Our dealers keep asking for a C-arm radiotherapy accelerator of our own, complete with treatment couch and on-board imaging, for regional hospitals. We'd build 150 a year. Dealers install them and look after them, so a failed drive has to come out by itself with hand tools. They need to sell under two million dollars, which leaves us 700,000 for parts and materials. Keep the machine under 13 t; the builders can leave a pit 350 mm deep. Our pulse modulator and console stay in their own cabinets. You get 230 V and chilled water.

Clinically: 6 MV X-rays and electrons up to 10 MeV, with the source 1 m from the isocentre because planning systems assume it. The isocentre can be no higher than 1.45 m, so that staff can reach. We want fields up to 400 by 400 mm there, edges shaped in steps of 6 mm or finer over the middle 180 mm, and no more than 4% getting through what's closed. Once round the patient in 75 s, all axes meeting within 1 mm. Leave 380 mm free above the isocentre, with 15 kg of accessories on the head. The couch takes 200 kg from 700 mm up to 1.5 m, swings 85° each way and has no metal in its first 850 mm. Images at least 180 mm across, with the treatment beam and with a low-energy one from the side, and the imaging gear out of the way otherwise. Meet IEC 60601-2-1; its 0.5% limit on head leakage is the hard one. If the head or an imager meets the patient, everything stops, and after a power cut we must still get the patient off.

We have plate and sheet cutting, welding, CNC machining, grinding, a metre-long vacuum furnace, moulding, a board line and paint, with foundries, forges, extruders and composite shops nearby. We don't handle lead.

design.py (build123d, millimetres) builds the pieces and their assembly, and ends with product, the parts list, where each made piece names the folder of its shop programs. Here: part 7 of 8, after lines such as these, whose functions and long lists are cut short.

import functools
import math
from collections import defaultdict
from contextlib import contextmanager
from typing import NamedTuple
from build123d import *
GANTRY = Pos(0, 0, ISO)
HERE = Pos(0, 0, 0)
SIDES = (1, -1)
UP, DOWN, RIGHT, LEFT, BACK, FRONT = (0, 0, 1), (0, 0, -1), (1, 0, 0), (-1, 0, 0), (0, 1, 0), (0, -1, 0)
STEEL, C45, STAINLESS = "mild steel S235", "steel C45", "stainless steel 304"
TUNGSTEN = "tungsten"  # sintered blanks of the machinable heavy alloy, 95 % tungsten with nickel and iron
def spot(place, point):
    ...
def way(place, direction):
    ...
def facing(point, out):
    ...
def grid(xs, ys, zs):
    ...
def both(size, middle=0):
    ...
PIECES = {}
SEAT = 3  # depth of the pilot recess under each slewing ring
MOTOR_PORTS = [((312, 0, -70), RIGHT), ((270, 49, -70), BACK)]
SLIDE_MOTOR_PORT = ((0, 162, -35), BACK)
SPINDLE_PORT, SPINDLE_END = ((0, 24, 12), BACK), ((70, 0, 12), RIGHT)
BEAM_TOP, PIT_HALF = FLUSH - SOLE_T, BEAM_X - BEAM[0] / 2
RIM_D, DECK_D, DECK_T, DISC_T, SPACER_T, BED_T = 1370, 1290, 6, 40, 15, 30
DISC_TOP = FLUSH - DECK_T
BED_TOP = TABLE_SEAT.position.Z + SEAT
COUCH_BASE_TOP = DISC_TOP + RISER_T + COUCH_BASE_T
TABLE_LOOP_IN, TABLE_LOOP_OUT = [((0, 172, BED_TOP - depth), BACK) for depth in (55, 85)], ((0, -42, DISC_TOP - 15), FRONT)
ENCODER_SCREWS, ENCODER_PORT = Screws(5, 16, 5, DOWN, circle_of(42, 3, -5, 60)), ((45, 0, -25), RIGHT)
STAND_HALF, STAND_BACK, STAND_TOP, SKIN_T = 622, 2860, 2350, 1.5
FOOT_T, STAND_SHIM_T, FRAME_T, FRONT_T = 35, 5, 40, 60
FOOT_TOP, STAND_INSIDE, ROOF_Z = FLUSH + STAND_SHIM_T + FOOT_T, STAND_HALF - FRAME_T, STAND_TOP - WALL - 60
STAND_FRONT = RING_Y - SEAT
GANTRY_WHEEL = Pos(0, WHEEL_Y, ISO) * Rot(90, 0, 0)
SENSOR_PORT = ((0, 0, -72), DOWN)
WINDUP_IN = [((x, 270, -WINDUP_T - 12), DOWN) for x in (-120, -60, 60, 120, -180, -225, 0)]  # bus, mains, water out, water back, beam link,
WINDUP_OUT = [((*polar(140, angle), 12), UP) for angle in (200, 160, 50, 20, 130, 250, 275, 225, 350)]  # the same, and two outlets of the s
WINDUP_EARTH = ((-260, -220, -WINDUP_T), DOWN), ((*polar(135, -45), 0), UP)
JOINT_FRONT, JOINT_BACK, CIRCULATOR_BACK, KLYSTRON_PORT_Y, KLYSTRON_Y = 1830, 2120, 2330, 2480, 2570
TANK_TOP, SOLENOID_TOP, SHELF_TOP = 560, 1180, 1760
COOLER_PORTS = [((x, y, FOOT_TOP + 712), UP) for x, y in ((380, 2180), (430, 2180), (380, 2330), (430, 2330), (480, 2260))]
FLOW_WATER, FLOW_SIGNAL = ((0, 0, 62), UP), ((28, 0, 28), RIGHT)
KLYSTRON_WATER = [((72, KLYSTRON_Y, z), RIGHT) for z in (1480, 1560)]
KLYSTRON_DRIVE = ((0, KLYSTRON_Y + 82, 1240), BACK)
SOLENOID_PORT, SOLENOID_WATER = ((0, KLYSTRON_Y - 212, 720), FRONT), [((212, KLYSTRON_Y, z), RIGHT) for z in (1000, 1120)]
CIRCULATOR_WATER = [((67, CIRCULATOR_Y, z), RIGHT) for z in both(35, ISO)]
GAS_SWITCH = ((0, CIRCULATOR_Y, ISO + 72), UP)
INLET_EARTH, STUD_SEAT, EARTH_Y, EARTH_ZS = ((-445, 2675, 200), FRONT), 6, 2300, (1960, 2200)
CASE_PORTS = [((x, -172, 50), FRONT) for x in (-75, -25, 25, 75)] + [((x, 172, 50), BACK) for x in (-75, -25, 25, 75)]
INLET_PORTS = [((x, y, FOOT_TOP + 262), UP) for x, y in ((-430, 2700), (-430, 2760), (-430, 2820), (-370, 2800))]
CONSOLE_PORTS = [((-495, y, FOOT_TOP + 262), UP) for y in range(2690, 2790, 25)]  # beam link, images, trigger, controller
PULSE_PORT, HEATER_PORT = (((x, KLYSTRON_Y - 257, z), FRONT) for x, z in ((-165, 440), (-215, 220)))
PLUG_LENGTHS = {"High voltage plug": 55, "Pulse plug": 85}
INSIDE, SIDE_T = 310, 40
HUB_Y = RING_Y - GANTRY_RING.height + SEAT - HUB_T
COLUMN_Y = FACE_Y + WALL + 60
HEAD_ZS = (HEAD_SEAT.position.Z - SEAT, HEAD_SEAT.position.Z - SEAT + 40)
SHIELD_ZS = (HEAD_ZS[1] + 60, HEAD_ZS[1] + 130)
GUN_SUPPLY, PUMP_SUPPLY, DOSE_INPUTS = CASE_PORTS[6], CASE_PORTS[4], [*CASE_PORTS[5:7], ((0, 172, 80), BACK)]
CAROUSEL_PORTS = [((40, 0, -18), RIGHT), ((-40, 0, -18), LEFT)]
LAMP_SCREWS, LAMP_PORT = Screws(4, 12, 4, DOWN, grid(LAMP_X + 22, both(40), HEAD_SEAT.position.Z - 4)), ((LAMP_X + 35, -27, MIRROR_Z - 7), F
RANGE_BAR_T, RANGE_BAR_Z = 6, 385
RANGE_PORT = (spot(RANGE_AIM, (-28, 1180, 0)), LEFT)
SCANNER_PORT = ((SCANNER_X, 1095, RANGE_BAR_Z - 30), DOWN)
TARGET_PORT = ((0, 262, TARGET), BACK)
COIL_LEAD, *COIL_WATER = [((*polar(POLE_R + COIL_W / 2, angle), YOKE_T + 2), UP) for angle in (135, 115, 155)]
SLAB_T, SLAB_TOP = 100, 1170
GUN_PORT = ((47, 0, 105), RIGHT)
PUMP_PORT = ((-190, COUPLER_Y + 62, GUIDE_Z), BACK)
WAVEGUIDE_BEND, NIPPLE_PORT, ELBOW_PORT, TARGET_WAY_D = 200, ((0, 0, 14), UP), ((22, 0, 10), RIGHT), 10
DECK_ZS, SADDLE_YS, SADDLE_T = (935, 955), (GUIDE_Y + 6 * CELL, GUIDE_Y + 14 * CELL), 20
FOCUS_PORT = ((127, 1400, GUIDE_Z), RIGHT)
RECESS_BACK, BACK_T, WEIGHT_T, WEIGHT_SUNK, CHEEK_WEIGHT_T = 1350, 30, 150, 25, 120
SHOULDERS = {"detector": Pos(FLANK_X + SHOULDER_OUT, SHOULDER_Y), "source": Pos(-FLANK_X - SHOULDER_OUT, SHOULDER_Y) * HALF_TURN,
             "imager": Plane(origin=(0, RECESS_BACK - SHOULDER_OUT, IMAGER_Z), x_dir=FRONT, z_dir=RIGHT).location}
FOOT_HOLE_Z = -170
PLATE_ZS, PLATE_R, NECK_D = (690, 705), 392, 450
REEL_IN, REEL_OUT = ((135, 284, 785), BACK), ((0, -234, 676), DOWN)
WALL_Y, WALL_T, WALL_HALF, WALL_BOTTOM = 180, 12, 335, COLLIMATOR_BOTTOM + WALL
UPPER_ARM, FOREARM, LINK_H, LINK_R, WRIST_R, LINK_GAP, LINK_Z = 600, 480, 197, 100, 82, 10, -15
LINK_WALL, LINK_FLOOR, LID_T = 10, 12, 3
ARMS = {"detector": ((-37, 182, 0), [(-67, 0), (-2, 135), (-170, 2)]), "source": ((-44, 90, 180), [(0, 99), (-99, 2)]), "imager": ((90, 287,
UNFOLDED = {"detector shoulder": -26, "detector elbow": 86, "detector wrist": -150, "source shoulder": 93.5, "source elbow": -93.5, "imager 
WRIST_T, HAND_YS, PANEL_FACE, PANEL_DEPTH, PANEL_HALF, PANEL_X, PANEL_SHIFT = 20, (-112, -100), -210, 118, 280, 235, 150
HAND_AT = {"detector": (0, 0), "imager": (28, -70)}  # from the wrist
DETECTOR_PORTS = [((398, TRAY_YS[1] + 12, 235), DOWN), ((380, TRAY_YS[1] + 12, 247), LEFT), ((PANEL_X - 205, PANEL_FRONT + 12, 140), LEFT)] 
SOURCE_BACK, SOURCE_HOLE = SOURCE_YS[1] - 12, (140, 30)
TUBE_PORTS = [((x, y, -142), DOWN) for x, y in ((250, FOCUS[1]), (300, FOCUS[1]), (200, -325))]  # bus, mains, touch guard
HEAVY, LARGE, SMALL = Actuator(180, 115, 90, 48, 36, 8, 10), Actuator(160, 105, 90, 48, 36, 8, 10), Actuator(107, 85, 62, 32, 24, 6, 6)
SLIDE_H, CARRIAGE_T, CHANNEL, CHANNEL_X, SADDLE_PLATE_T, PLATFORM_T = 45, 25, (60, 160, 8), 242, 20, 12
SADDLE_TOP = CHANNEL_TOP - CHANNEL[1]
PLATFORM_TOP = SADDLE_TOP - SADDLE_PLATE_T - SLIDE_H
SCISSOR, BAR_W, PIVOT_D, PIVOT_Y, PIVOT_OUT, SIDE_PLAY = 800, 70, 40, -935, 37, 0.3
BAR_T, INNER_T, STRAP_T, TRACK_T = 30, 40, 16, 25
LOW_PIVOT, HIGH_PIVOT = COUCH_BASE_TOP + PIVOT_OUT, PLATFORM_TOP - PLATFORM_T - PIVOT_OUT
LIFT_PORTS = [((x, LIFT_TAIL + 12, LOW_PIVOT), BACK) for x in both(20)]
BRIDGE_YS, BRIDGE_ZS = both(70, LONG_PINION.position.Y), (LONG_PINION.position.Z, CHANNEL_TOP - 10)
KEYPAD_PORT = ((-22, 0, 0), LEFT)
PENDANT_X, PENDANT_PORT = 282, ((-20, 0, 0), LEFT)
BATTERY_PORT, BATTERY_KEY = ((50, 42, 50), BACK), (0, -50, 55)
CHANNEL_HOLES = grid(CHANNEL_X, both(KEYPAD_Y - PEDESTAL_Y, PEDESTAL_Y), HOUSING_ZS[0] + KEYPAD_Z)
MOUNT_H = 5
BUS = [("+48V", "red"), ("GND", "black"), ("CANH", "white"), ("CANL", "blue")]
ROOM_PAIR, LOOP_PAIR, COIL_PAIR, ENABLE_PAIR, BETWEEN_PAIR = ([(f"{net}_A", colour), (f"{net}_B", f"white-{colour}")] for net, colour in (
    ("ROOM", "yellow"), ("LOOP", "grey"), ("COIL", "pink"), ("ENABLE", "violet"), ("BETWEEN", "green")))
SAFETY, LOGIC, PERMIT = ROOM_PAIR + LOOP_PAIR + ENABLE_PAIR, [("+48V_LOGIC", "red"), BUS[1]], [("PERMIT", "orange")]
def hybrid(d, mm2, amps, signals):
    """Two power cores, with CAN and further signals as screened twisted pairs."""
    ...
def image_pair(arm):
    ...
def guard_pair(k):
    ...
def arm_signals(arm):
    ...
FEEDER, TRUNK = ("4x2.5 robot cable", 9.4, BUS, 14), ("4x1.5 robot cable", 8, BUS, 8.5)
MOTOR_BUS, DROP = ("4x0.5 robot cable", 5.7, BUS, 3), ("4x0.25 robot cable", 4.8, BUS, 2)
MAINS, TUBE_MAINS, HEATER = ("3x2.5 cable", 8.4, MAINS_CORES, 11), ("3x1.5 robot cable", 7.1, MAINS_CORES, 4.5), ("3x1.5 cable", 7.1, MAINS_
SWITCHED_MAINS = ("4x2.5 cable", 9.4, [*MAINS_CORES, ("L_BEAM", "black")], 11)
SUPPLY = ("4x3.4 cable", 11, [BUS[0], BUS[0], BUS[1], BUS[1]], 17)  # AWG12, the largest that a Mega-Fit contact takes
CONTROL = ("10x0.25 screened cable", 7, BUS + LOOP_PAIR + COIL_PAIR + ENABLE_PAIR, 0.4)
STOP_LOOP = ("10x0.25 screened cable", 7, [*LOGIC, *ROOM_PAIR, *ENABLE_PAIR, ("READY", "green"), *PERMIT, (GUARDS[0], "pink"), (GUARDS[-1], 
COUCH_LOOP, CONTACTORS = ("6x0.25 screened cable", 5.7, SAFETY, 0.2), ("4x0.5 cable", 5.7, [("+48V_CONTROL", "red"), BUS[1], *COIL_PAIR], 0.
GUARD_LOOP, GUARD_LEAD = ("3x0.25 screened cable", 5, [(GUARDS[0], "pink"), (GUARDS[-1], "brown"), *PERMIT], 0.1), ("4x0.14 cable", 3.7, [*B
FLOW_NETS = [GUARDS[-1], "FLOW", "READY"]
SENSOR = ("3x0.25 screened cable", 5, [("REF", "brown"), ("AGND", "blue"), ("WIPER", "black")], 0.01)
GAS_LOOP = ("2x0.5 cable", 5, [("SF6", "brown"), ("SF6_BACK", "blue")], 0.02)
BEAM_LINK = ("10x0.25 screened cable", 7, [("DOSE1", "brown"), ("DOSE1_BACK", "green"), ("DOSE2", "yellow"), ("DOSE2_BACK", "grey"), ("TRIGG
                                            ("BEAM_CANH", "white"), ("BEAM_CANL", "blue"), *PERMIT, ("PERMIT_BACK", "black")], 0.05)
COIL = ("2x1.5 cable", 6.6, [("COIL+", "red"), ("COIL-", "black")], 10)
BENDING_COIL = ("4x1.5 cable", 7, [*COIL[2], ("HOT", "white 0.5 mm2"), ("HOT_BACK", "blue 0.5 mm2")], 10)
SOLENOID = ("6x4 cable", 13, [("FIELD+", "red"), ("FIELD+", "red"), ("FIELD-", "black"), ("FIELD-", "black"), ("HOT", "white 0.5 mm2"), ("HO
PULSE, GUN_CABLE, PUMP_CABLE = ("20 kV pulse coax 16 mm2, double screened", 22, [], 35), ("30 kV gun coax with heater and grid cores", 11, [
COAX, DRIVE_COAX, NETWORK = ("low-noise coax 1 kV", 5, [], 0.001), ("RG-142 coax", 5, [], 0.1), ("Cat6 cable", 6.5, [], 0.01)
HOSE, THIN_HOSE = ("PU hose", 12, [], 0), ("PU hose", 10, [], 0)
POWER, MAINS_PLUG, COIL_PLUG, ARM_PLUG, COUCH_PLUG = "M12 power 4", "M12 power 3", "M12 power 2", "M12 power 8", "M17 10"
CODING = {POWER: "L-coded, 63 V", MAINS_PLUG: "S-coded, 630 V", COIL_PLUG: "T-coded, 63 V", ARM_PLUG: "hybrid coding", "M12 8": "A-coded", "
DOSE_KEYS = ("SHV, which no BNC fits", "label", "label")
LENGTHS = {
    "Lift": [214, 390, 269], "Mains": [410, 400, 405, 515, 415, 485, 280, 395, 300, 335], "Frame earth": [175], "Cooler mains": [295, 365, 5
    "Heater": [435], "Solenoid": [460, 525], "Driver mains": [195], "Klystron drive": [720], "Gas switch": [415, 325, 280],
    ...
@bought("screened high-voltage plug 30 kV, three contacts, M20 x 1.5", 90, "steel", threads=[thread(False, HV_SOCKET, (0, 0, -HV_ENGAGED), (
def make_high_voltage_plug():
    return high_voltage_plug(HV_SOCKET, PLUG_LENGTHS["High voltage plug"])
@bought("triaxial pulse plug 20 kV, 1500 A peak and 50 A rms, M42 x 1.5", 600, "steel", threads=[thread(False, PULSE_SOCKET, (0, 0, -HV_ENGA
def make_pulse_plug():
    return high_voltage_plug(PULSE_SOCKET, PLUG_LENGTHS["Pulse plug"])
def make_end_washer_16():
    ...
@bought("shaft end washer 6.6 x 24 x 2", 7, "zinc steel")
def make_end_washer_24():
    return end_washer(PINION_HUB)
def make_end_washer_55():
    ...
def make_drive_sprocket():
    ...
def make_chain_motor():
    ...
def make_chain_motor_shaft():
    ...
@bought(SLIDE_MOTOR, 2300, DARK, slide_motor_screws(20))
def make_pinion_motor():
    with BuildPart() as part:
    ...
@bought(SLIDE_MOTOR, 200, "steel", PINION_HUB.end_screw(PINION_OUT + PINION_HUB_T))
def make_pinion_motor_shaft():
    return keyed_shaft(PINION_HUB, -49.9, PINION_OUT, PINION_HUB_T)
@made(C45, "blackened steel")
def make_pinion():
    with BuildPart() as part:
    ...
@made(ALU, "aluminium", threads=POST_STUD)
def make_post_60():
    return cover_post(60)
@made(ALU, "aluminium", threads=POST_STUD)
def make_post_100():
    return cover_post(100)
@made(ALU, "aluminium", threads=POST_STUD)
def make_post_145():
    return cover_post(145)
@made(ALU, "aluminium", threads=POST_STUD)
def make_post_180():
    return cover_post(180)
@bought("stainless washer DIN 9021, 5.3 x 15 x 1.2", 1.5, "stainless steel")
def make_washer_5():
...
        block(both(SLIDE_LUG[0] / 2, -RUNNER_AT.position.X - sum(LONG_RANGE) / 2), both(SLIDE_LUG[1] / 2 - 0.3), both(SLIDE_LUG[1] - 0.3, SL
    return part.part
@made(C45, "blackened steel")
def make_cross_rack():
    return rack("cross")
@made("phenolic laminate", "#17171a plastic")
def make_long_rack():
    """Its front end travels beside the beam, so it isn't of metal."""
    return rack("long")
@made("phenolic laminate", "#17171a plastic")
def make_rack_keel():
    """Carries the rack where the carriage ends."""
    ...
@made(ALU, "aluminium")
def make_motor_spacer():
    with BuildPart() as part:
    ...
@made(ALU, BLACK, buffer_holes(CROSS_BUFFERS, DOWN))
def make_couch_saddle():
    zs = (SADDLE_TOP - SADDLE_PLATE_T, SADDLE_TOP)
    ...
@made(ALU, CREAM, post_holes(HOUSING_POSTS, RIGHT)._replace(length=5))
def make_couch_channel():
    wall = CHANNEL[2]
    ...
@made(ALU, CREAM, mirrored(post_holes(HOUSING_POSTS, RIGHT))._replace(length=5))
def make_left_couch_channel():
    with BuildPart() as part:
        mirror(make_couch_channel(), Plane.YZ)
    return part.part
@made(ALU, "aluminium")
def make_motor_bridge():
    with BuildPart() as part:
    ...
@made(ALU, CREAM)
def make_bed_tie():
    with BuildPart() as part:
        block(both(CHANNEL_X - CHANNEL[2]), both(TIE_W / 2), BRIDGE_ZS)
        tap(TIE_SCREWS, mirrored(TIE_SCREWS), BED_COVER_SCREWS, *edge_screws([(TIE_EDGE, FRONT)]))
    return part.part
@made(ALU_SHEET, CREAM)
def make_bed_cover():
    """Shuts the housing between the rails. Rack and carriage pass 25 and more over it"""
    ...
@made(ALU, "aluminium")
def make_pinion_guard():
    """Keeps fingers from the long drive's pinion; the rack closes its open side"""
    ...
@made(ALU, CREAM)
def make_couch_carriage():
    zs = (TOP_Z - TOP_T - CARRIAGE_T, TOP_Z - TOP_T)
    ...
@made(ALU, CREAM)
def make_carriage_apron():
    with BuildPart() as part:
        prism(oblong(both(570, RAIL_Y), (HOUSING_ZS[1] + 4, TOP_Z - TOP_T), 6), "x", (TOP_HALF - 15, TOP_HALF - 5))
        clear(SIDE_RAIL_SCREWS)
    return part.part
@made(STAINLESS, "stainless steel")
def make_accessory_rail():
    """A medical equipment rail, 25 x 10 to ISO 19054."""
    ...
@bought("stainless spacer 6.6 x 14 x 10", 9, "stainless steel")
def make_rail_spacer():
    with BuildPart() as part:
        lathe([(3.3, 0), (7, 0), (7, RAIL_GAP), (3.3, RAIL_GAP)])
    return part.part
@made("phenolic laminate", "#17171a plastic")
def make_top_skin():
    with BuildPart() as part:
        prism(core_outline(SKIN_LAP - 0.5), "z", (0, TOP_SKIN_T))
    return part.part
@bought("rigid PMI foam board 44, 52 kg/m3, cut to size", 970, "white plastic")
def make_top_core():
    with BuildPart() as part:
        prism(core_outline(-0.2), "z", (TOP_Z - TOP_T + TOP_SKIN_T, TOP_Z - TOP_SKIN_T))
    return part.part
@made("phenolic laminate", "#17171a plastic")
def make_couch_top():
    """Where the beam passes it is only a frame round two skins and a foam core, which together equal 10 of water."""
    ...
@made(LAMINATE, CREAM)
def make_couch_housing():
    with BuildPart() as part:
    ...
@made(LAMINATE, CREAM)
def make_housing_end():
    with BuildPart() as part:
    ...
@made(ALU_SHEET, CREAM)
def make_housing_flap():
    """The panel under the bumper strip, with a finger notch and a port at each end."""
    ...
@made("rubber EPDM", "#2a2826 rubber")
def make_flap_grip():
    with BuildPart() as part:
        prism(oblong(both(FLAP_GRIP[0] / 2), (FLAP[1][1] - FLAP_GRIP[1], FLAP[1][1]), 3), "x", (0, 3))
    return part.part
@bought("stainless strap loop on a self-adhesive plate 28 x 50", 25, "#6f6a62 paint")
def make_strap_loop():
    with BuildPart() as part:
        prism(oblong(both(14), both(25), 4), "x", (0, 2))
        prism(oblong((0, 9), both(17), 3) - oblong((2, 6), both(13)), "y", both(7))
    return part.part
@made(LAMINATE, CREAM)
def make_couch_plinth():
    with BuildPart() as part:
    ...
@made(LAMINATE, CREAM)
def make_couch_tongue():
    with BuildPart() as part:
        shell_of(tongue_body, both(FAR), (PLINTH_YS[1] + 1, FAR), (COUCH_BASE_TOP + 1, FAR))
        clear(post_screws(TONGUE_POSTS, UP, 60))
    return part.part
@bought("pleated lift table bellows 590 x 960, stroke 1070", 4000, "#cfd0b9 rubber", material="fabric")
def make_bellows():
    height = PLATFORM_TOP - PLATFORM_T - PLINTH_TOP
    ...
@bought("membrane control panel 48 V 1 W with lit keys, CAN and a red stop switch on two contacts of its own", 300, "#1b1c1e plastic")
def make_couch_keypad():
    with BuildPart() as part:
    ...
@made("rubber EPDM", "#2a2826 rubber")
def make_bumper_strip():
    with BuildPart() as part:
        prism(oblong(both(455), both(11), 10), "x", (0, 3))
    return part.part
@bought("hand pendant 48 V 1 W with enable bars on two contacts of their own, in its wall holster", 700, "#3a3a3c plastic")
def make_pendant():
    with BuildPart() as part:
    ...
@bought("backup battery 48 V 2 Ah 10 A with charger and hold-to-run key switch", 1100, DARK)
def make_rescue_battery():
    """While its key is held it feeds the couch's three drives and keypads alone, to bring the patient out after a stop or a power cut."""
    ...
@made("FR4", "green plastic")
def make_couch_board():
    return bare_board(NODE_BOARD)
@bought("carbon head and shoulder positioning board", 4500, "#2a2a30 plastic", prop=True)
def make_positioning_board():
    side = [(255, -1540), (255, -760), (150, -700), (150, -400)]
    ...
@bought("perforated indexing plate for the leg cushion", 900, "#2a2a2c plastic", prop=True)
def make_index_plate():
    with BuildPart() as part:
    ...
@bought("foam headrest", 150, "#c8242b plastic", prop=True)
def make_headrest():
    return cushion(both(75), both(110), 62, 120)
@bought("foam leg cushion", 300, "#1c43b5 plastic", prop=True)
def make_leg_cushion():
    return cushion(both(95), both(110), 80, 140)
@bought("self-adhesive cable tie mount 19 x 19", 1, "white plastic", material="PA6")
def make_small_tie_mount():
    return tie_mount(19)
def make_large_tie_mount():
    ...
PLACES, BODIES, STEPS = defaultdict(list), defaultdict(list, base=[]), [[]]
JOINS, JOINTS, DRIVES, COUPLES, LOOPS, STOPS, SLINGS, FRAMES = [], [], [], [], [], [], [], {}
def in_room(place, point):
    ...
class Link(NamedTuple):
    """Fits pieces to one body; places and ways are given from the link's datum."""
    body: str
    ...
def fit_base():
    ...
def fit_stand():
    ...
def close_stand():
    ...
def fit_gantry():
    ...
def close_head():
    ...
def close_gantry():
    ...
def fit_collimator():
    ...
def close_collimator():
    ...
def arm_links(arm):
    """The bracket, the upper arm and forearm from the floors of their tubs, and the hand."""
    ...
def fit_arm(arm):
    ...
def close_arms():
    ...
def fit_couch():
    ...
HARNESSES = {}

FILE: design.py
class Harness:
    """Is laid at this step of the order; its points are given from the link's datum."""

    def __init__(self, name, link):
        self.link, self.lengths, self.laid = link, iter(LENGTHS.get(name, ())), False
        self.words = {"name": name, "ends": {}, "holds": {}, "runs": [], "cables": []}
        HARNESSES[name] = self

    def resumed(self):
        """What is added from now on is plugged or tied at a later step."""
        self.laid = True
        return self

    def add(self, table, **words):
        name = f"{table[:-1]}{len(self.words[table]) + 1}"
        self.words[table][name] = words
        (words if self.laid else self.words)["after"] = next(reversed(FRAMES))
        return name

    def plug(self, on, port, by="M12 4", keyed=None):
        frame = FRAMES.get(on, self.link.datum)
        return self.add("ends", on=on, by=by, at=in_room(frame, port[0]), out=way(frame, port[1]), keyed=keyed or CODING.get(by, "label"))

    def network(self, on, port):
        return self.plug(on, port, "M12 8", "X-coded")

    def high_voltage(self, on, port, piece="High voltage plug"):
        seat = Link(self.link.body, FRAMES[on] * facing(*port))
        return self.add("ends", on=on, drawn=seat.put(piece, UP, 20), by="mould", at=in_room(seat.datum, (0, 0, PLUG_LENGTHS[piece])), out=way(seat.datum, UP))

    def to_modulator(self, x, y):
        """The cable goes on through the floor duct."""
        return self.add("ends", by="open", at=in_room(HERE, (x, y, -150)), out=UP)

    def ring(self, on, seat, out):
        return self.add("ends", on=on, by="ring M6", at=in_room(seat, (0, 0, STUD_SEAT)), out=out, row=way(seat, UP))

    def bond(self, *items):
        self.words["wires"] = [["PE", f"{items[0]}.1", f"{self.run(*items)}.1", "2.5 mm2 green-yellow"]]

    def header(self, board, number):
        return self.add("ends", board=board, ref=f"J{number}", keyed="label")

    def tie(self, host, point, out, along, d=8, link=None, via=()):
        """Sticks a mount on the host, for a bundle of that diameter."""
        on = (link or self.link).moved(Plane(origin=point, x_dir=along, z_dir=out).location, next(body for body, names in BODIES.items() if host in names))
        piece = "Large tie mount" if PIECES[host.rpartition("-")[0]].get("material", STEEL) in (STEEL, TUNGSTEN) else "Small tie mount"
        mount = on.put(piece, UP, 15, via=[way(on.datum.inverse(), move) for move in via], glue=host)
        return self.add("holds", tie=mount, at=in_room(on.datum, (0, 0, MOUNT_H + d / 2 + 0.3)), along=way(on.datum, RIGHT))

    def seen(self, frame, *points):
        return [spot(self.link.datum.inverse() * frame, p) for p in points]

    def run(self, first, *items, **words):
        """Ends, holds and the points between them; gives the last."""
        via, points = [first], []
        for item in items:
            if isinstance(item, str):
                via, points = [*via, next(self.lengths, 0), *points, item], []
            else:
                points.append(in_room(self.link.datum, item))
        self.words["runs"].append({"via": via, **words})
        return items[-1]

    def trunk(self, *items):
        return self.run(*items, cover="ties")

    def net(self, end, net):
        """Behind its fuse, each output of a board has a net of its own."""
        board, number = self.words["ends"][end].get("board", ""), int(self.words["ends"][end].get("ref", "J1")[1:])
        output = number - 1 - board.startswith("Stop")
        return f"{net}_{output or 'LOGIC'}" if net == "+48V" and number > 1 else net

    def cable(self, cable, a, b):
        kind, d, cores, amps = cable
        table = [[">".join(dict.fromkeys(self.net(end, net) for end in (a, b))), str(pin), str(pin), colour, amps if pin < 3 or net in ("GND", "FIELD-") else 0.05] for pin, (net, colour) in enumerate(cores, 1)]
        self.words["cables"].append({"kind": kind, "d": d, "from": a, "to": b, **({"cores": table} if cores else {})})
        if self.words["ends"][b].get("by") == "lead":  # a unit's own lead gets its plug after threading
            self.words["ends"][a]["fitted_in_place"] = True

    def lead(self, cable, *items):
        self.cable(cable, items[0], self.run(*items))

    def gather(self, ends, *items):
        for end in ends:
            self.run(end, *items)
        return items[-1]

    def branch(self, cable, source, *items):
        self.cable(cable, source, self.run(*items))


def earth_lead(name, panel, seat, leaves, side, point, toward, *between):
    """Bonds a panel's stud to one of its own on the stand's frame."""
    base, inward = Link("base"), (-side, 0, 0)
    stud = base.put("Earth stud", inward, 20, facing((side * STAND_INSIDE, *point), inward), via=[(-side * 300, min(2600 - point[0], 0), 0), (0, 0, 300)] * (toward == DOWN), weld=f"Stand frame-{1 + (side < 0)}")
    h = Harness(f"{name} earth", base)
    h.bond(h.ring(panel, seat, leaves), *between, h.ring(stud, FRAMES[stud], toward))


def earth_panels(studs):
    for name, stud, side, y in zip(("Back", "Right door", "Left door"), studs, (1, 1, -1), (STAND_BACK - 80, EARTH_Y, EARTH_Y)):
        earth_lead(name, stud, FRAMES[stud], UP, side, (y, EARTH_ZS[1]), DOWN, (side * (STAND_INSIDE - 35), y, sum(EARTH_ZS) / 2))


def wire_stand():
    base, board, driver, box = Link("base"), "Stop board-1", "Klystron driver-1", "Contactor box-1"
    right, left, front, shelf, foot, beam = "Stand frame-1", "Stand frame-2", "Stand front-1", "Stand shelf-1", "Stand foot-1", "Base beam-2"
    x, y, under = STAND_INSIDE, STAND_FRONT + FRONT_T, SHELF_TOP - 15

    h = Harness("Mains", base)
    ends = [h.plug("Inlet box-1", port, by) for port, by in zip(INLET_PORTS, (MAINS_PLUG, MAINS_PLUG, "M12 12"))]
    fork = h.trunk(h.gather(ends, h.tie(left, (-x, 2780, 700), RIGHT, UP, 16)), h.tie(left, (-x, 2780, 1200), RIGHT, UP, 16), h.tie(left, (-x, 2810, 1600), RIGHT, UP, 16))
    h.branch(MAINS, ends[0], fork, (-400, 2825, 1720), h.plug(box, CASE_PORTS[4], MAINS_PLUG))
    h.branch(MAINS, ends[1], fork, h.plug("Drive supply-1", CASE_PORTS[4], MAINS_PLUG))
    h.branch(STOP_LOOP, ends[2], fork, (-560, 2780, 1800), *[h.tie(shelf, (-550, at, SHELF_TOP), UP, FRONT, 7) for at in (2620, 2330)], h.header(board, 7))

    earth_lead("Frame", "Inlet box-1", facing(*INLET_EARTH), LEFT, -1, (2560, INLET_EARTH[0][2]), BACK)
    h = Harness("Cooler mains", base)
    h.lead(MAINS, h.plug("Inlet box-1", INLET_PORTS[3], MAINS_PLUG), h.tie("Oil tank-1", (-150, 2815, 480), BACK, RIGHT), h.tie("Oil tank-1", (200, 2815, 480), BACK, RIGHT),
           h.tie(right, (x, 2720, 800), LEFT, UP), h.tie(right, (x, 2480, 1090), LEFT, FRONT), h.plug("Cooler-1", COOLER_PORTS[4], MAINS_PLUG))
    h = Harness("Pulse", base)
    h.lead(PULSE, h.high_voltage("Oil tank-1", PULSE_PORT, "Pulse plug"), h.to_modulator(-165, 2095))
    h = Harness("Heater", base)
    h.lead(HEATER, h.plug("Oil tank-1", HEATER_PORT, MAINS_PLUG), h.to_modulator(-215, 2200))
    h = Harness("Solenoid", base)
    h.lead(SOLENOID, h.plug("Klystron solenoid-1", SOLENOID_PORT, "M23 6"), h.tie("Oil tank-1", (-70, KLYSTRON_Y - 245, 330), FRONT, DOWN, 13), h.to_modulator(-160, 2210))
    h = Harness("Driver mains", base)
    h.lead(HEATER, h.plug(box, CASE_PORTS[7], MAINS_PLUG), h.plug(driver, CASE_PORTS[4], MAINS_PLUG))
    h = Harness("Klystron drive", base)
    h.lead(DRIVE_COAX, h.plug(driver, CASE_PORTS[6], "SMA"), (90, 2810, 1520), h.plug("Klystron-1", KLYSTRON_DRIVE, "SMA"))
    h = Harness("Gas switch", base)
    h.lead(GAS_LOOP, h.plug("Circulator-1", GAS_SWITCH), *[h.tie(shelf, (across, at, under), DOWN, BACK, 5) for across, at in ((90, 2340), (200, 2630))], (205, 2790, 1725), h.plug(driver, CASE_PORTS[7]))
    h = Harness("Console", base)
    ends = [h.plug("Inlet box-1", CONSOLE_PORTS[0], "M12 12"), h.network("Inlet box-1", CONSOLE_PORTS[1]), h.plug("Inlet box-1", CONSOLE_PORTS[2], "M12 12"), h.network("Inlet box-1", CONSOLE_PORTS[3])]
    fork = h.trunk(h.gather(ends, h.tie(left, (-x, 2700, 620), RIGHT, UP, 16)), h.tie(left, (-x, 2700, 1080), RIGHT, UP, 16))
    forward = h.trunk(fork, h.tie(left, (-x, 2450, 1330), RIGHT, FRONT, 11))
    h.branch(BEAM_LINK, ends[0], forward, h.plug("Windup case-1", WINDUP_IN[4], "M12 12"))
    h.branch(NETWORK, ends[1], forward, h.network("Windup case-1", WINDUP_IN[5]))
    fork = h.trunk(fork, h.tie(left, (-x, 2700, 1560), RIGHT, UP, 11), *[h.tie(shelf, (at, 2700, under), DOWN, RIGHT, 11) for at in (-420, -150)])
    h.branch(BEAM_LINK, ends[2], fork, (60, 2790, 1725), h.plug(driver, CASE_PORTS[5], "M12 12"))
    h.branch(NETWORK, ends[3], fork, h.tie(shelf, (140, 2700, under), DOWN, RIGHT, 7), (290, 2790, 1725), h.network("Motion controller-1", CASE_PORTS[4]))
    earth_lead("Wind-up", "Windup case-1", GANTRY_WHEEL * facing(*WINDUP_EARTH[0]), LEFT, -1, (2200, 1085), FRONT)
    h = Harness("Supply", base)
    h.lead(SUPPLY, h.plug("Drive supply-1", CASE_PORTS[2], "M23 6"), h.plug(box, CASE_PORTS[0], "M23 6"))
    h = Harness("Switched supply", base)
    h.lead(SUPPLY, h.plug(box, CASE_PORTS[1], "M23 6", "second keyway"), (-190, 2230, 1910), h.header(board, 1))
    h = Harness("Contactors", base)
    h.lead(CONTACTORS, h.plug(box, CASE_PORTS[2]), h.header(board, 9))
    h = Harness("Wind-up mains", base)
    h.lead(SWITCHED_MAINS, h.plug(box, CASE_PORTS[3], POWER, CODING[MAINS_PLUG]), h.tie(shelf, (-50, 2160, SHELF_TOP), UP, FRONT, 10), (-55, 2060, 1730), (-60, 2130, 1620),
           h.plug("Windup case-1", WINDUP_IN[1], POWER, CODING[MAINS_PLUG]))
    h = Harness("Wind-up guards", base)
    h.lead(GUARD_LOOP, h.header(board, 12), (-60, 2110, 1840), (-5, 2075, 1740), (0, 2130, 1620), h.plug("Windup case-1", WINDUP_IN[6]))
    h = Harness("Flow switches", base)
    ends = [h.plug(f"Flow switch-{k}", FLOW_SIGNAL) for k in (1, 2)]
    fork = h.trunk(h.gather(ends, (500, 2110, 930), h.tie(right, (x, 2090, 1100), LEFT, UP, 10)), h.tie(right, (x, 2090, 1490), LEFT, UP, 10), (480, 2080, 1760),
                   *[h.tie(shelf, (at, 2200, SHELF_TOP), UP, LEFT, 10) for at in (250, 40)])
    for k, end in enumerate(ends):
        h.branch(("2x0.5 cable", 5, list(zip(FLOW_NETS[k:], ("brown", "blue"))), 0.1), end, fork, h.header(board, 10 + k))
    h = Harness("Controller", base)
    h.lead(CONTROL, h.header(board, 2), (-275, 2230, 1860), *[h.tie(shelf, (at, 2280, SHELF_TOP), UP, RIGHT, 7) for at in (-120, 150)], h.plug("Motion controller-1", CASE_PORTS[0], "M12 12"))
    h = Harness("Wind-up feed", base)
    h.lead(FEEDER, h.header(board, 5), (-150, 2110, 1860), (-130, 2070, 1740), (-120, 2130, 1620), h.plug("Windup case-1", WINDUP_IN[0], POWER))

    h = Harness("Drives", base)
    ends = [h.header(board, k) for k in (3, 4, 6, 8)]
    fork = h.trunk(h.gather(ends, h.tie(front, (-360, y, 1900), BACK, LEFT, 19)), *[h.tie(front, (-545, y, z), BACK, DOWN, 19) for z in (1620, 1320, 1020, 720)])
    h.branch(hybrid(8, 1.3, 8.5, ENABLE_PAIR), ends[0], fork, h.plug("Chain motor-2", MOTOR_PORTS[0], ARM_PLUG))
    fork = h.trunk(fork, h.tie(left, (-x, 1900, 330), RIGHT, DOWN, 17), h.tie(foot, (-420, 2160, FOOT_TOP), UP, RIGHT, 17, via=[(0, 0, 700), (-400, 0, 0)]), (-300, 2160, -20), (-360, 2080, -180),
                 *[h.tie(beam, (-PIT_HALF, at, -240), RIGHT, FRONT, 17) for at in (1900, 1450, 1000)])
    h.branch(hybrid(8, 1.3, 8.5, ENABLE_PAIR), ends[1], fork, h.plug("Chain motor-1", MOTOR_PORTS[0], ARM_PLUG))
    fork = h.trunk(fork, h.tie(beam, (-PIT_HALF, 600, -240), RIGHT, FRONT, 14), h.tie("Bed plate-1", (-170, 380, BED_TOP - BED_T), DOWN, RIGHT, 14))
    h.branch(FEEDER, ends[2], fork, h.plug("Turntable loop case-1", TABLE_LOOP_IN[0], POWER))
    h.branch(COUCH_LOOP, ends[3], fork, h.plug("Turntable loop case-1", TABLE_LOOP_IN[1], "M12 8"))
    h = Harness("Turntable encoder", base)
    h.lead(TRUNK, h.plug("Chain motor-1", MOTOR_PORTS[1], POWER), *[h.tie("Bed plate-1", (170, at, BED_TOP - BED_T), DOWN, FRONT) for at in (380, 110)], h.plug("Turntable encoder-1", ENCODER_PORT, POWER))

    h = Harness("Potentiometers", base)
    ends = [h.plug(f"Potentiometer-{k}", SENSOR_PORT) for k in (1, 2)]
    fork = h.trunk(h.gather(ends, (220, 2060, 720), h.tie(front, (545, y, 950), BACK, UP, 10)), *[h.tie(front, (545, y, z), BACK, UP, 10) for z in (1200, 1450, 1700)], h.tie(shelf, (520, 2160, SHELF_TOP), UP, BACK, 10))
    for end, port in zip(ends, CASE_PORTS[2:]):
        h.branch(SENSOR, end, fork, h.plug("Motion controller-1", port))

    h = Harness("Solenoid water", base)
    h.lead(HOSE, h.plug("Cooler-1", COOLER_PORTS[2], "fitting"), h.plug("Klystron solenoid-1", SOLENOID_WATER[0], "fitting"))
    h = Harness("Klystron water", base)
    h.lead(HOSE, h.plug("Klystron solenoid-1", SOLENOID_WATER[1], "fitting"), h.plug("Klystron-1", KLYSTRON_WATER[0], "fitting"))
    h = Harness("Return water", base)
    h.lead(HOSE, h.plug("Flow switch-2", FLOW_WATER, "fitting"), h.tie(right, (x, 2340, 1130), LEFT, UP, 12), h.plug("Circulator-1", CIRCULATOR_WATER[0], "fitting"))
    h = Harness("Circulator water", base)
    h.lead(HOSE, h.plug("Klystron-1", KLYSTRON_WATER[1], "fitting"), (240, 2400, 1480), h.plug("Circulator-1", CIRCULATOR_WATER[1], "fitting"))
    h = Harness("Wind-up water", base)
    ends = [h.plug("Cooler-1", COOLER_PORTS[0], "fitting"), h.plug("Flow switch-1", FLOW_WATER, "fitting")]
    fork = h.trunk(h.gather(ends, h.tie(right, (x, 2200, 1250), LEFT, UP, 24)), h.tie(shelf, (320, 2250, under), DOWN, LEFT, 24))
    for end, port in zip(ends, WINDUP_IN[2:]):
        h.branch(HOSE, end, fork, h.plug("Windup case-1", port, "fitting"))


def wire_gantry():
    gantry, node, hub, below, ahead = Link("gantry", GANTRY), "Gantry board-1", "Windup hub-1", [(0, 0, -400)], [(0, -800, 0)]
    right, left, head, deck, top = "Right side plate-1", "Left side plate-1", "Head plate-1", "Guide deck-1", DECK_ZS[1]
    on_slab = lambda h, side, x, d: h.tie(f"Side shield-{3 - side}", (side * x, 30, SLAB_TOP), UP, FRONT, d)

    h = Harness("Gantry feed", gantry)
    h.lead(FEEDER, h.plug(hub, WINDUP_OUT[0], POWER), (-160, 1640, -70), h.tie(left, (-INSIDE, 1390, -150), RIGHT, DOWN), h.header(node, 1))
    h = Harness("Readout", gantry)
    h.lead(DROP, h.header(node, 2), (-220, 1350, -330), h.tie(left, (-INSIDE, 1200, -280), RIGHT, FRONT, 5), h.header("Readout board-1", 1))

    h = Harness("Head", gantry)
    ends = [h.header(node, k) for k in range(6, 10)]
    fork = h.trunk(h.gather(ends, h.tie(left, (-INSIDE, 1490, -100), RIGHT, UP, 14, via=[(150, 0, 300), (0, -800, 0)])), h.tie(left, (-INSIDE, 1290, 250), RIGHT, UP, 14),
                 h.tie(left, (-INSIDE, 1130, 640), RIGHT, (0, -1, 1), 14), h.tie(left, (-INSIDE, 760, 870), RIGHT, FRONT, 14, via=below))
    h.branch(MOTOR_BUS, ends[0], fork, h.plug("Pinion motor-1", SLIDE_MOTOR_PORT))
    h.branch(hybrid(7, 1.3, 7, []), ends[1], fork, (0, 600, 800), h.tie(head, (135, 430, HEAD_ZS[0]), DOWN, FRONT, 7, via=below), h.plug("Head reel case-1", REEL_IN, POWER))
    fork = h.trunk(fork, (0, 600, 915), h.tie(head, (90, 430, HEAD_ZS[1]), UP, FRONT, 10, via=[(0, 170, 0), *below]))
    h.branch(DROP, ends[2], fork, h.plug("Target drive-1", TARGET_PORT))
    h.branch(DROP, ends[3], fork, (110, 180, 866), (132, 85, 866), (135, 70, 835), h.tie(head, (140, -15, HEAD_ZS[0] + SEAT), DOWN, FRONT, 5, via=below), h.plug("Carousel motor-1", CAROUSEL_PORTS[0]))

    h = Harness("Field lamp", gantry)
    h.lead(DROP, h.plug("Carousel motor-1", CAROUSEL_PORTS[1]), h.plug("Field lamp-1", LAMP_PORT))
    h = Harness("Range lamp", gantry)
    h.lead(DROP, h.header(node, 10), (-215, 1380, -230), *[h.tie(left, (-INSIDE, y, z), RIGHT, UP, 5) for y, z in ((1270, -20), (1190, 280))], h.plug("Range lamp-1", RANGE_PORT))
    h = Harness("Images", gantry)
    h.lead(("4x0.25 screened cable", 6, image_pair("detector") + image_pair("imager"), 0.01), h.header(node, 11), (-150, 1600, -200), h.network(hub, WINDUP_OUT[5]))
    stud = gantry.put("Earth stud", LEFT, 20, facing((INSIDE, 1500, -110), LEFT), via=[(-130, 0, 350), *ahead], weld=right)
    h = Harness("Gantry earth", gantry)
    h.bond(h.ring(hub, GANTRY_WHEEL * facing(*WINDUP_EARTH[1]), UP), (200, 1700, -70), h.ring(stud, FRAMES[stud], BACK))
    h = Harness("Beam link", gantry)
    h.lead(BEAM_LINK, h.plug(hub, WINDUP_OUT[4], "M12 12"), (-140, 1620, 150), h.tie(left, (-INSIDE - SIDE_T / 2, 1560, 190), FRONT, LEFT, 7), h.plug("Beam supply-1", CASE_PORTS[1], "M12 12"))
    h = Harness("Gun link", gantry)
    h.lead(BEAM_LINK, h.plug("Beam supply-1", CASE_PORTS[2], "M12 12"), (-330, 1480, 240), *[h.tie("Hub plate-1", (x, HUB_Y, 435), FRONT, RIGHT, 7, via=[(x, 0, -180), *ahead]) for x in both(80)], (330, 1480, 240),
           h.plug("Gun driver-1", CASE_PORTS[1], "M12 12"))
    h = Harness("Gantry mains", gantry)
    h.lead(MAINS, h.plug(hub, WINDUP_OUT[1], MAINS_PLUG), (-160, 1620, 60), h.tie(left, (-INSIDE - SIDE_T / 2, 1510, 60), UP, LEFT), h.plug("Beam supply-1", CASE_PORTS[0], MAINS_PLUG))
    h = Harness("Gun driver mains", gantry)
    h.lead(MAINS, h.plug(hub, WINDUP_OUT[8], MAINS_PLUG), (160, 1600, 10), h.tie(right, (INSIDE + SIDE_T / 2, 1430, 60), UP, RIGHT), h.plug("Gun driver-1", CASE_PORTS[0], MAINS_PLUG))
    h = Harness("Gantry guards", gantry)
    h.lead(GUARD_LOOP, h.header(node, 13), (-100, 1590, -230), h.plug(hub, WINDUP_OUT[6]))
    h = Harness("Laser guard", gantry)
    h.lead(("4x0.25 screened cable", 5, [("+48V_9", "red"), BUS[1], *guard_pair(3)], 0.1), h.header(node, 12), (-190, 1370, -200), *[h.tie(left, (-INSIDE, y, z), RIGHT, UP, 5) for y, z in ((1220, -20), (1145, 150))],
           h.tie("Range bar-1", (-110, COLUMN_Y, RANGE_BAR_Z), BACK, RIGHT, 5, via=[(0, 0, -150), *ahead]), (30, 1120, 270), h.plug("Laser guard-1", SCANNER_PORT))

    h = Harness("Gun", gantry)
    h.lead(GUN_CABLE, h.high_voltage("Gun driver-1", GUN_SUPPLY), h.tie(right, (INSIDE + SIDE_T / 2, 1430, 1020), FRONT, LEFT, 11), (235, 1500, 1030), h.high_voltage("Electron gun-1", GUN_PORT))
    h = Harness("Focus coil", gantry)
    h.lead(COIL, h.plug("Gun driver-1", CASE_PORTS[5], COIL_PLUG), h.tie(right, (INSIDE + SIDE_T / 2, 1360, 970), UP, LEFT, 7), h.plug("Focus coil-1", FOCUS_PORT, COIL_PLUG))
    h = Harness("Ion pump", gantry)
    h.lead(PUMP_CABLE, h.high_voltage("Beam supply-1", PUMP_SUPPLY), (-410, 1470, 950), h.tie(left, (-INSIDE - SIDE_T / 2, 1430, 1020), FRONT, RIGHT, 6), h.high_voltage("Ion pump-1", PUMP_PORT))
    h = HARNESSES["Dose"].resumed()
    ends = [h.plug("Beam supply-1", port, "BNC", keyed) for port, keyed in zip(DOSE_INPUTS, DOSE_KEYS)]
    fork = h.trunk(h.gather(ends, h.tie(left, (-INSIDE - SIDE_T / 2, 1360, 970), UP, RIGHT, 11)), *[h.tie(deck, (x, y, top), UP, FRONT, 11) for x, y in ((-235, 1180), (-235, 900), (-225, 620))],
                   h.tie(left, (-INSIDE, 440, 930), RIGHT, FRONT, 11), h.tie(head, (-65, 240, HEAD_ZS[1]), UP, (1, -2, 0), 11, via=[(0, 320, 0), (65, 20, 0), *below]))
    for k, end in enumerate(ends, 1):
        h.branch(COAX, end, fork, f"end{k}")
    for k, (side, supply, port, plate) in enumerate(((1, "Gun driver-1", CASE_PORTS[4], right), (-1, "Beam supply-1", CASE_PORTS[7], left))):
        h = Harness(f"Bending coil {k + 1}", gantry)
        h.lead(BENDING_COIL, h.plug(supply, port, POWER, CODING[COIL_PLUG]), h.tie(plate, (side * (INSIDE + SIDE_T / 2), 1280, 970), UP, (side, 1, 0), 7),
               h.tie(deck, (side * 265, 1100, top), UP, FRONT, 7, via=[(0, -150, 0), (0, 0, 400)]), *[h.tie(deck, (side * 265, y, top), UP, FRONT, 7) for y in (860, 620)],
               h.tie(plate, (side * INSIDE, 380, 1040), (-side, 0, 0), FRONT, 7), on_slab(h, side, 270, 7), (side * 220, -92, 1187), h.plug(f"Magnet coil-{k + 1}", COIL_LEAD, "lead"))

    h = HARNESSES["Guide water"].resumed()
    ends = [h.plug(hub, port, "fitting") for port in WINDUP_OUT[2:4]]
    fork = h.trunk(h.gather(ends, (150, 1620, 110), h.tie(right, (INSIDE, 1560, 380), LEFT, UP, 20, via=[(-140, 0, -130), *ahead])), h.tie(right, (INSIDE, 1200, 760), LEFT, (0, -1, 1), 20),
                   h.tie(right, (INSIDE, 880, 870), LEFT, FRONT, 20, via=below), h.tie(right, (INSIDE, 440, 930), LEFT, FRONT, 20))
    h.branch(THIN_HOSE, ends[0], fork, (230, 310, 1020), h.plug("Hose elbow-1", ELBOW_PORT, "fitting"))
    h.branch(THIN_HOSE, ends[1], fork, (160, 330, 985), "end1")
    for k, side in enumerate(SIDES):
        h = Harness(f"Coil water {k + 1}", gantry)
        h.lead(THIN_HOSE, h.plug(f"Hose elbow-{2 * k + 2}", ELBOW_PORT, "fitting"), (side * 110, 270, 1225), (side * 220, 190, 1195), on_slab(h, side, 228, 10), (side * 200, -95, 1170),
               h.plug(f"Magnet coil-{k + 1}", COIL_WATER[1 - k], "fitting"))
    h = Harness("Coil link water", gantry)
    h.lead(THIN_HOSE, h.plug("Magnet coil-1", COIL_WATER[0], "fitting"), (175, -20, 1203), (120, 90, 1200), h.tie("Upper rear shield-1", (0, 120, SHIELD_ZS[1] + 2 * SLAB_T), UP, LEFT, 10),
           (-120, 90, 1200), (-175, -20, 1203), h.plug("Magnet coil-2", COIL_WATER[1], "fitting"))
    h = HARNESSES["Target water"].resumed()
    h.lead(THIN_HOSE, h.plug("Hose elbow-3", ELBOW_PORT, "fitting"), (-190, 310, 1060), (-190, 400, 1030), (-115, 330, 1003), "end1")


def wire_collimator():
    head, node, wall, deck, y = Link("collimator", GANTRY), "Node board-1", "Long wall-2", "Collimator deck-1", -WALL_Y - WALL_T
    h = Harness("Collimator feed", head)
    h.lead(TRUNK, h.plug("Head reel hub-1", REEL_OUT, POWER), (-50, -300, 540), h.header(node, 1))
    h = Harness("Jaw Y2", head)
    h.lead(DROP, h.header(node, 5), h.tie(wall, (-50, y, 600), FRONT, (-1, 0, 1), 5), h.plug("Jaw drive-2", SPINDLE_END, "lead"))

    h = Harness("Collimator B", head)
    ends = [h.header(node, k) for k in (2, 3, 4)]
    fork = h.gather(ends, (-80, -260, 520), h.tie(wall, (-160, y, 540), FRONT, (-1, 0, 1), 10))
    h.branch(DROP, ends[0], fork, (-250, -186, 655), h.plug("Jaw drive-5", SPINDLE_PORT, "lead"))
    h.branch(DROP, ends[1], fork, (-272, -186, 600), h.plug("Jaw drive-6", SPINDLE_PORT, "lead"))
    h.branch(DROP, ends[2], fork, (-272, -186, 640), h.tie(deck, (-260, -90, PLATE_ZS[0]), DOWN, BACK, 5), h.header("Leaf board-2", 1))

    h = Harness("Collimator A", head)
    ends = [h.header(node, k) for k in range(6, 10)]
    fork = h.trunk(h.gather(ends, (95, -260, 520), h.tie(wall, (175, y, 545), FRONT, (1, 0, 1), 12)), (255, -186, 635), *[h.tie(deck, (260, at, PLATE_ZS[0]), DOWN, BACK, 12) for at in (-110, 50)])
    h.branch(DROP, ends[0], fork, (272, 186, 640), (170, 240, 665), h.plug("Jaw drive-1", SPINDLE_END, "lead"))
    h.branch(DROP, ends[1], fork, h.plug("Jaw drive-3", SPINDLE_PORT, "lead"))
    h.branch(DROP, ends[2], fork, (278, 155, 610), h.plug("Jaw drive-4", SPINDLE_PORT, "lead"))
    h.branch(DROP, ends[3], fork, h.header("Leaf board-1", 1))


def latest(piece):
    return f"{piece}-{len(PLACES[piece])}"


def over_and_through(size, aside=0):
    """From an actuator's socket over its top and down its hollow shaft."""
    return [(size.d / 2 + 85, math.copysign(13, aside) + 2 * aside, size.height + 30), (45, aside, size.height + 65), (0, aside, size.height), (0, aside, -30)]


def arm_cable(arm):
    """The cable, its plug, and how far it lies off the joints' axes: in the source arm it shares them with the tube's mains."""
    return hybrid(7.4, 1.3, 8, arm_signals(arm)), ARM_PLUG, 6 * (arm == "source")


def wire_arm(arm, casting, size, shoulder, elbow):
    """The bus goes from actuator to actuator through their hollow shafts."""
    (bracket, upper, fore, hand), name, (cable, by, aside) = arm_links(arm), arm.capitalize(), arm_cable(arm)
    Harness(f"{name} shoulder", Link("gantry", GANTRY)).plug(shoulder, size.ports()[1], by)
    h = Harness(f"{name} upper arm", upper)
    h.lead(cable, h.plug(shoulder, size.ports()[0], by), h.tie(casting, (UPPER_ARM / 2, 0, LINK_WALL), UP, RIGHT, 7), h.plug(elbow, LARGE.ports()[0], by))
    h = Harness(f"{name} elbow", fore)
    down = [h.plug(elbow, LARGE.ports()[1], by), *h.seen(FRAMES[elbow], *over_and_through(LARGE, aside)), (60, 0, 85), h.tie(latest("Forearm"), (210, 0, LINK_WALL), UP, RIGHT, 7)]
    if arm == "source":
        def to_tube(h, k, plug):
            (x, z), off = SOURCE_HOLE, 12 * k - 6
            return [(FOREARM - 60, off, 60), *h.seen(hand.datum, (0, off, -15), (55, off - 10, 40), (x + off, -70, z), (x + 25 + 3 * off, -150, 10)),
                    h.tie("Source back-1", (200 + 50 * k, SOURCE_BACK, -90), FRONT, DOWN, 7, hand), *h.seen(hand.datum, (225 + 50 * k, -190, -235)), h.plug("Xray tube-1", TUBE_PORTS[k], plug)]
        h.lead(cable, *down, *to_tube(h, 0, by))
        h = Harness("Tube mains", fore)
        return h.run(h.tie(casting, (UPPER_ARM / 2, 40, LINK_WALL), UP, RIGHT, 7, upper), *h.seen(FRAMES[elbow], *over_and_through(LARGE, -aside)), (60, 20, 85),
                     h.tie(latest("Forearm"), (210, 30, LINK_WALL), UP, RIGHT, 7), *to_tube(h, 1, MAINS_PLUG))
    wrist, panel, plate = latest("Small actuator"), latest("Flat panel"), hand.moved(Pos(HAND_AT[arm]))
    h.lead(cable, *down, h.plug(wrist, SMALL.ports()[0], by))
    h = Harness(f"{name} wrist", plate)
    h.lead(hybrid(5.6, 0.5, 1.2, arm_signals(arm)), h.plug(wrist, SMALL.ports()[1], "M12 8"), *h.seen(FRAMES[wrist], *over_and_through(SMALL)), *h.seen(hand.datum, (40, -35, 55)),
           h.tie(latest("Hand plate"), (190, HAND_YS[1], 30), BACK, RIGHT, 5), h.tie(latest("Hand plate"), (280, HAND_YS[1], -30), BACK, DOWN, 5), (340, -110, -230), h.plug(panel, DETECTOR_PORTS[0], "M8 8"))
    h = Harness(f"{name} shift", plate)
    h.lead(DROP, h.plug(panel, DETECTOR_PORTS[1], "M8 4"), h.plug(latest("Panel drive"), SPINDLE_PORT, "lead"))

def wire_shoulder(arm, size, shoulder):
    """Once the arm hangs on the gantry, the cable that was laid in it goes to the node."""
    h, (cable, by, aside) = HARNESSES[f"{arm.capitalize()} shoulder"].resumed(), arm_cable(arm)
    tie = h.tie(*{"detector": ("Recess plate-1", (0, RECESS_BACK + BACK_T / 2, -360), UP, RIGHT), "source": ("Left side plate-1", (-INSIDE, 1320, -200), RIGHT, FRONT),
                  "imager": ("Counterweight-1", (FOOT_HOLE_Z, 1470, -530), UP, FRONT)}[arm], 7, via=[(0, 0, 300), (0, -800, 0)] * (arm == "imager"))
    inside = h.seen(GANTRY * SHOULDERS[arm], *grid((-200, -80) if arm == "imager" else (-360, -170, -80), 0, FOOT_HOLE_Z))
    h.lead(cable, h.header("Gantry board-1", 3 + list(ARMS).index(arm)), tie, *inside, *h.seen(FRAMES[shoulder], *over_and_through(size, aside)[::-1]), "end1")
    if arm == "source":
        h = HARNESSES["Tube mains"].resumed()
        h.link = Link("gantry", GANTRY)
        start = h.plug("Windup hub-1", WINDUP_OUT[7], MAINS_PLUG)
        h.run(start, (-150, 1600, -110), h.tie("Left side plate-1", (-INSIDE, 1330, -110), RIGHT, FRONT, 7, via=[(140, 0, 350), (0, -800, 0)]), *[(x, y, z + 12) for x, y, z in inside], *h.seen(FRAMES[shoulder], *over_and_through(size, -aside)[::-1]), "hold1")
        h.cable(TUBE_MAINS, start, "end1")


def wire_turntable():
    h = Harness("Lift", Link("turntable"))
    h.run(h.plug("Turntable loop hub-1", TABLE_LOOP_OUT, COUCH_PLUG), h.tie("Turntable spacer-1", (0, -298, DISC_TOP - DISC_T), UP, FRONT, 10))


def wire_lift():
    h = HARNESSES["Lift"].resumed()
    h.branch(hybrid(9.4, 2.5, 14, SAFETY), "end1", "hold1", (0, -410, -15), (0, -530, 55), h.tie("Couch base-1", (0, -650, COUCH_BASE_TOP), UP, FRONT, 10), h.plug("Lift motor-1", LIFT_PORTS[0], COUCH_PLUG))
    h = Harness("Scissors", h.link)
    h.run(h.plug("Lift motor-1", LIFT_PORTS[1], COUCH_PLUG), (40, -845, 100), (100, -828, 114), (170, -850, 85), (225, -866, 58), h.tie("Couch base-1", (245, -940, COUCH_BASE_TOP), UP, FRONT))


def wire_scissors():
    """The cable climbs the bars, and twists round each pivot."""
    h = HARNESSES["Scissors"].resumed()
    on_bar = lambda bar, point, out, *via: h.tie(bar, point, out, BACK, link=Link("turntable", FRAMES[bar]), via=via)
    lower, upper = "Scissor strap-1", "Inner scissor bar-2"
    h.run("hold1", *[on_bar(lower, (STRAP_T / 2, y, 10), RIGHT, (0, 0, 80)) for y in (150, -260)],
          *h.seen(FRAMES[lower], (18, -400, -20), (-8, -448, -10)), *h.seen(FRAMES[upper], (0, -410, 45)), *[on_bar(upper, (0, y, BAR_W / 2), UP) for y in (-290, -70, 150)])


def wire_battery():
    h = Harness("Battery", Link("lateral"))
    h.lead(hybrid(7, 1.3, 8, []), h.header("Couch board-1", 2), h.tie("Couch saddle-1", (145, -1560, SADDLE_TOP), UP, FRONT, 7), h.plug("Rescue battery-1", BATTERY_PORT, POWER))


def wire_platform():
    """The cable crosses the lateral slide in a flat U."""
    h, platform = HARNESSES["Scissors"].resumed(), "Lift platform-1"
    h.branch(hybrid(8, 1.3, 5, SAFETY), "end1", "hold6", (110, -1040, HIGH_PIVOT + 10),
           h.tie(platform, (45, -1130, PLATFORM_TOP - PLATFORM_T), DOWN, FRONT), (115, -1270, PLATFORM_TOP - 6), h.tie(platform, (40, -1380, PLATFORM_TOP), UP, LEFT), (-90, -1380, 468), (-180, -1290, 478), (-90, -1200, 487),
           h.tie("Couch saddle-1", (40, -1200, SADDLE_TOP - SADDLE_PLATE_T), DOWN, RIGHT), (135, -1200, SADDLE_TOP), (125, -1260, 615), h.header("Couch board-1", 1))


def wire_saddle():
    saddle, node, plate, bridge, (front, rear) = Link("lateral"), "Couch board-1", "Couch saddle-1", "Motor bridge-1", CHANNEL_HOLES
    across = lambda hole: (-hole[0], *hole[1:])
    keypad, pendant = lambda cores: hybrid(5.6, 0.25, 0.1, cores), hybrid(5.2, 0.25, 0.1, ENABLE_PAIR)
    h = Harness("Lateral motor", saddle)
    h.lead(MOTOR_BUS, h.header(node, 7), (45, -1310, 585), h.plug("Pinion motor-2", SLIDE_MOTOR_PORT))
    h = Harness("Right keypad", saddle)
    h.lead(keypad(ROOM_PAIR + BETWEEN_PAIR), h.header(node, 4), (70, -1240, 585), h.tie(plate, (100, -1060, SADDLE_TOP), UP, (1, 1, 0), 5), rear, h.plug("Couch keypad-2", KEYPAD_PORT, "lead"))
    h = Harness("Left keypad", saddle)
    ends = [h.header(node, k) for k in (5, 6)]
    fork = h.gather(ends, h.tie(bridge, (45, -1220, BRIDGE_ZS[0]), DOWN, BACK, 9, via=[(0, 150, 0), (0, 0, 250)]))
    h.branch(keypad(BETWEEN_PAIR + LOOP_PAIR), ends[0], fork, h.tie(plate, (-60, -985, SADDLE_TOP), UP, LEFT, 5), across(rear), h.plug("Couch keypad-1", KEYPAD_PORT, "lead"))
    h.branch(MOTOR_BUS, ends[1], fork, (-40, -935, 605), h.plug("Pinion motor-3", SLIDE_MOTOR_PORT))
    h = Harness("Right pendant", saddle)
    h.lead(pendant, h.header(node, 9), h.tie(plate, (100, -1560, SADDLE_TOP), UP, FRONT, 5), front, h.plug("Pendant-2", PENDANT_PORT, "lead"))
    h = Harness("Left pendant", saddle)
    h.lead(pendant, h.header(node, 8), h.tie(plate, (70, -1560, SADDLE_TOP), UP, FRONT, 5), (0, -1625, SADDLE_TOP + 9), h.tie(plate, (-100, -1595, SADDLE_TOP), UP, LEFT, 5), across(front), h.plug("Pendant-1", PENDANT_PORT, "lead"))


def treatment():
    """The couch brings the patient to the isocentre, the imagers unfold, and the gantry runs an arc while the leaves move."""
    field = {"jaw Y1": 3, "jaw Y2": 3, "jaw X1": 20, "jaw X2": 20, "carriage A": 20, "carriage B": 20, **{f"leaf {bank}{k}": -10 for bank in "AB" for k in range(16, 46)}}
    return [{"move": {"lift": 400, "imager shoulder": -25, "imager elbow": 25}, "seconds": 1}, {"move": {"longitudinal": 850, "lateral": 30, **UNFOLDED}, "seconds": 1.3},
            {"move": {"gantry": -120, "collimator": 45, **field}, "seconds": 1.6}, {"move": {"gantry": 0, "detector shift": 150}, "seconds": 1.6},
            {"move": {"turntable": 15, "collimator": 0}, "seconds": 0.7}]


if __name__ == "__main__":
    fit_base()
    fit_stand()
    fit_gantry()
    fit_collimator()
    wire_collimator()
    close_head()
    close_collimator()
    for arm in ARMS:
        fit_arm(arm)
    close_arms()
    close_gantry()
    close_stand()
    fit_couch()
    assembly = Compound(children=[
        *[at * make_base_beam() for at in PLACES["Base beam"]],  # Base beam
        *[at * make_bed_plate() for at in PLACES["Bed plate"]],  # Bed plate
        *[at * make_pit_motor_plate() for at in PLACES["Pit motor plate"]],  # Pit motor plate
        *[at * make_sole_plate() for at in PLACES["Sole plate"]],  # Sole plate
        *[at * make_turntable_rim() for at in PLACES["Turntable rim"]],  # Turntable rim
        *[at * make_turntable_outer_ring() for at in PLACES["Turntable outer ring"]],  # Turntable outer ring
        *[at * make_turntable_inner_ring() for at in PLACES["Turntable inner ring"]],  # Turntable inner ring
        *[at * screw("Screw", 16, 70) for at in PLACES["Screw M16x70"]],  # Screw M16x70
        *[at * make_turntable_loop_case() for at in PLACES["Turntable loop case"]],  # Turntable loop case
        *[at * make_turntable_loop_hub() for at in PLACES["Turntable loop hub"]],  # Turntable loop hub
        *[at * screw("Screw", 8, 25) for at in PLACES["Screw M8x25"]],  # Screw M8x25
        *[at * make_turntable_encoder() for at in PLACES["Turntable encoder"]],  # Turntable encoder
        *[at * make_encoder_shaft() for at in PLACES["Encoder shaft"]],  # Encoder shaft
        *[at * screw("Screw", 5, 16) for at in PLACES["Screw M5x16"]],  # Screw M5x16
        *[at * screw("Screw", 5, 50) for at in PLACES["Screw M5x50"]],  # Screw M5x50
        *[at * make_turntable_sprocket() for at in PLACES["Turntable sprocket"]],  # Turntable sprocket
        *[at * make_slot_washer() for at in PLACES["Slot washer"]],  # Slot washer
        *[at * make_chain_motor() for at in PLACES["Chain motor"]],  # Chain motor
        *[at * make_chain_motor_shaft() for at in PLACES["Chain motor shaft"]],  # Chain motor shaft
        *[at * screw("Screw", 12, 40) for at in PLACES["Screw M12x40"]],  # Screw M12x40
        *[at * make_drive_sprocket() for at in PLACES["Drive sprocket"]],  # Drive sprocket
        *[at * make_end_washer_55() for at in PLACES["End washer 55"]],  # End washer 55
        *[at * screw("Button screw", 10, 20) for at in PLACES["Button screw M10x20"]],  # Button screw M10x20
        *[at * make_turntable_chain() for at in PLACES["Turntable chain"]],  # Turntable chain
        *[at * make_turntable_spacer() for at in PLACES["Turntable spacer"]],  # Turntable spacer
        *[at * make_large_tie_mount() for at in PLACES["Large tie mount"]],  # Large tie mount
        *[at * make_turntable_disc() for at in PLACES["Turntable disc"]],  # Turntable disc
        *[at * screw("Screw", 16, 80) for at in PLACES["Screw M16x80"]],  # Screw M16x80
        *[at * screw("Screw", 8, 45) for at in PLACES["Screw M8x45"]],  # Screw M8x45
        *[at * make_turntable_deck() for at in PLACES["Turntable deck"]],  # Turntable deck
        *[at * screw("Button screw", 5, 12) for at in PLACES["Button screw M5x12"]],  # Button screw M5x12
        *[at * make_couch_riser() for at in PLACES["Couch riser"]],  # Couch riser
        *[at * make_stand_shim() for at in PLACES["Stand shim"]],  # Stand shim
        *[at * make_stand_foot() for at in PLACES["Stand foot"]],  # Stand foot
        *[at * make_stand_front() for at in PLACES["Stand front"]],  # Stand front
        *[at * make_drive_block() for at in PLACES["Drive block"]],  # Drive block
        *[at * make_stand_frame() for at in PLACES["Stand frame"]],  # Stand frame
        *[at * make_stand_shelf() for at in PLACES["Stand shelf"]],  # Stand shelf
        *[at * make_stand_washer() for at in PLACES["Stand washer"]],  # Stand washer
        *[at * screw("Screw", 20, 90) for at in PLACES["Screw M20x90"]],  # Screw M20x90
        *[at * make_gantry_outer_ring() for at in PLACES["Gantry outer ring"]],  # Gantry outer ring
        *[at * make_gantry_inner_ring() for at in PLACES["Gantry inner ring"]],  # Gantry inner ring
        *[at * screw("Screw", 20, 70) for at in PLACES["Screw M20x70"]],  # Screw M20x70
        *[at * make_gantry_drum() for at in PLACES["Gantry drum"]],  # Gantry drum
        *[at * make_gantry_sprocket() for at in PLACES["Gantry sprocket"]],  # Gantry sprocket
        *[at * screw("Screw", 20, 130) for at in PLACES["Screw M20x130"]],  # Screw M20x130
        *[at * make_drive_plate() for at in PLACES["Drive plate"]],  # Drive plate
        *[at * make_potentiometer() for at in PLACES["Potentiometer"]],  # Potentiometer
        *[at * make_potentiometer_shaft() for at in PLACES["Potentiometer shaft"]],  # Potentiometer shaft
        *[at * screw("Screw", 4, 30) for at in PLACES["Screw M4x30"]],  # Screw M4x30
        *[at * make_sensor_sprocket() for at in PLACES["Sensor sprocket"]],  # Sensor sprocket
        *[at * make_end_washer_16() for at in PLACES["End washer 16"]],  # End washer 16
        *[at * screw("Button screw", 4, 8) for at in PLACES["Button screw M4x8"]],  # Button screw M4x8
        *[at * make_chain_shoe() for at in PLACES["Chain shoe"]],  # Chain shoe
        *[at * make_washer_6() for at in PLACES["Washer 6"]],  # Washer 6
        *[at * screw("Screw", 6, 50) for at in PLACES["Screw M6x50"]],  # Screw M6x50
        *[at * screw("Screw", 16, 50) for at in PLACES["Screw M16x50"]],  # Screw M16x50
        *[at * make_gantry_chain() for at in PLACES["Gantry chain"]],  # Gantry chain
        *[at * make_stand_bridge() for at in PLACES["Stand bridge"]],  # Stand bridge
        *[at * make_windup_case() for at in PLACES["Windup case"]],  # Windup case
        *[at * make_windup_hub() for at in PLACES["Windup hub"]],  # Windup hub
        *[at * make_rotary_joint_case() for at in PLACES["Rotary joint case"]],  # Rotary joint case
        *[at * make_rotary_joint_rotor() for at in PLACES["Rotary joint rotor"]],  # Rotary joint rotor
        *[at * screw("Screw", 10, 35) for at in PLACES["Screw M10x35"]],  # Screw M10x35
        *[at * screw("Screw", 8, 30) for at in PLACES["Screw M8x30"]],  # Screw M8x30
        *[at * make_circulator() for at in PLACES["Circulator"]],  # Circulator
        *[at * screw("Screw", 6, 20) for at in PLACES["Screw M6x20"]],  # Screw M6x20
        *[at * make_flexible_waveguide() for at in PLACES["Flexible waveguide"]],  # Flexible waveguide
        *[at * screw("Screw", 10, 50) for at in PLACES["Screw M10x50"]],  # Screw M10x50
        *[at * screw("Screw", 10, 30) for at in PLACES["Screw M10x30"]],  # Screw M10x30
        *[at * make_cooler() for at in PLACES["Cooler"]],  # Cooler
        *[at * make_flow_switch() for at in PLACES["Flow switch"]],  # Flow switch
        *[at * screw("Screw", 10, 25) for at in PLACES["Screw M10x25"]],  # Screw M10x25
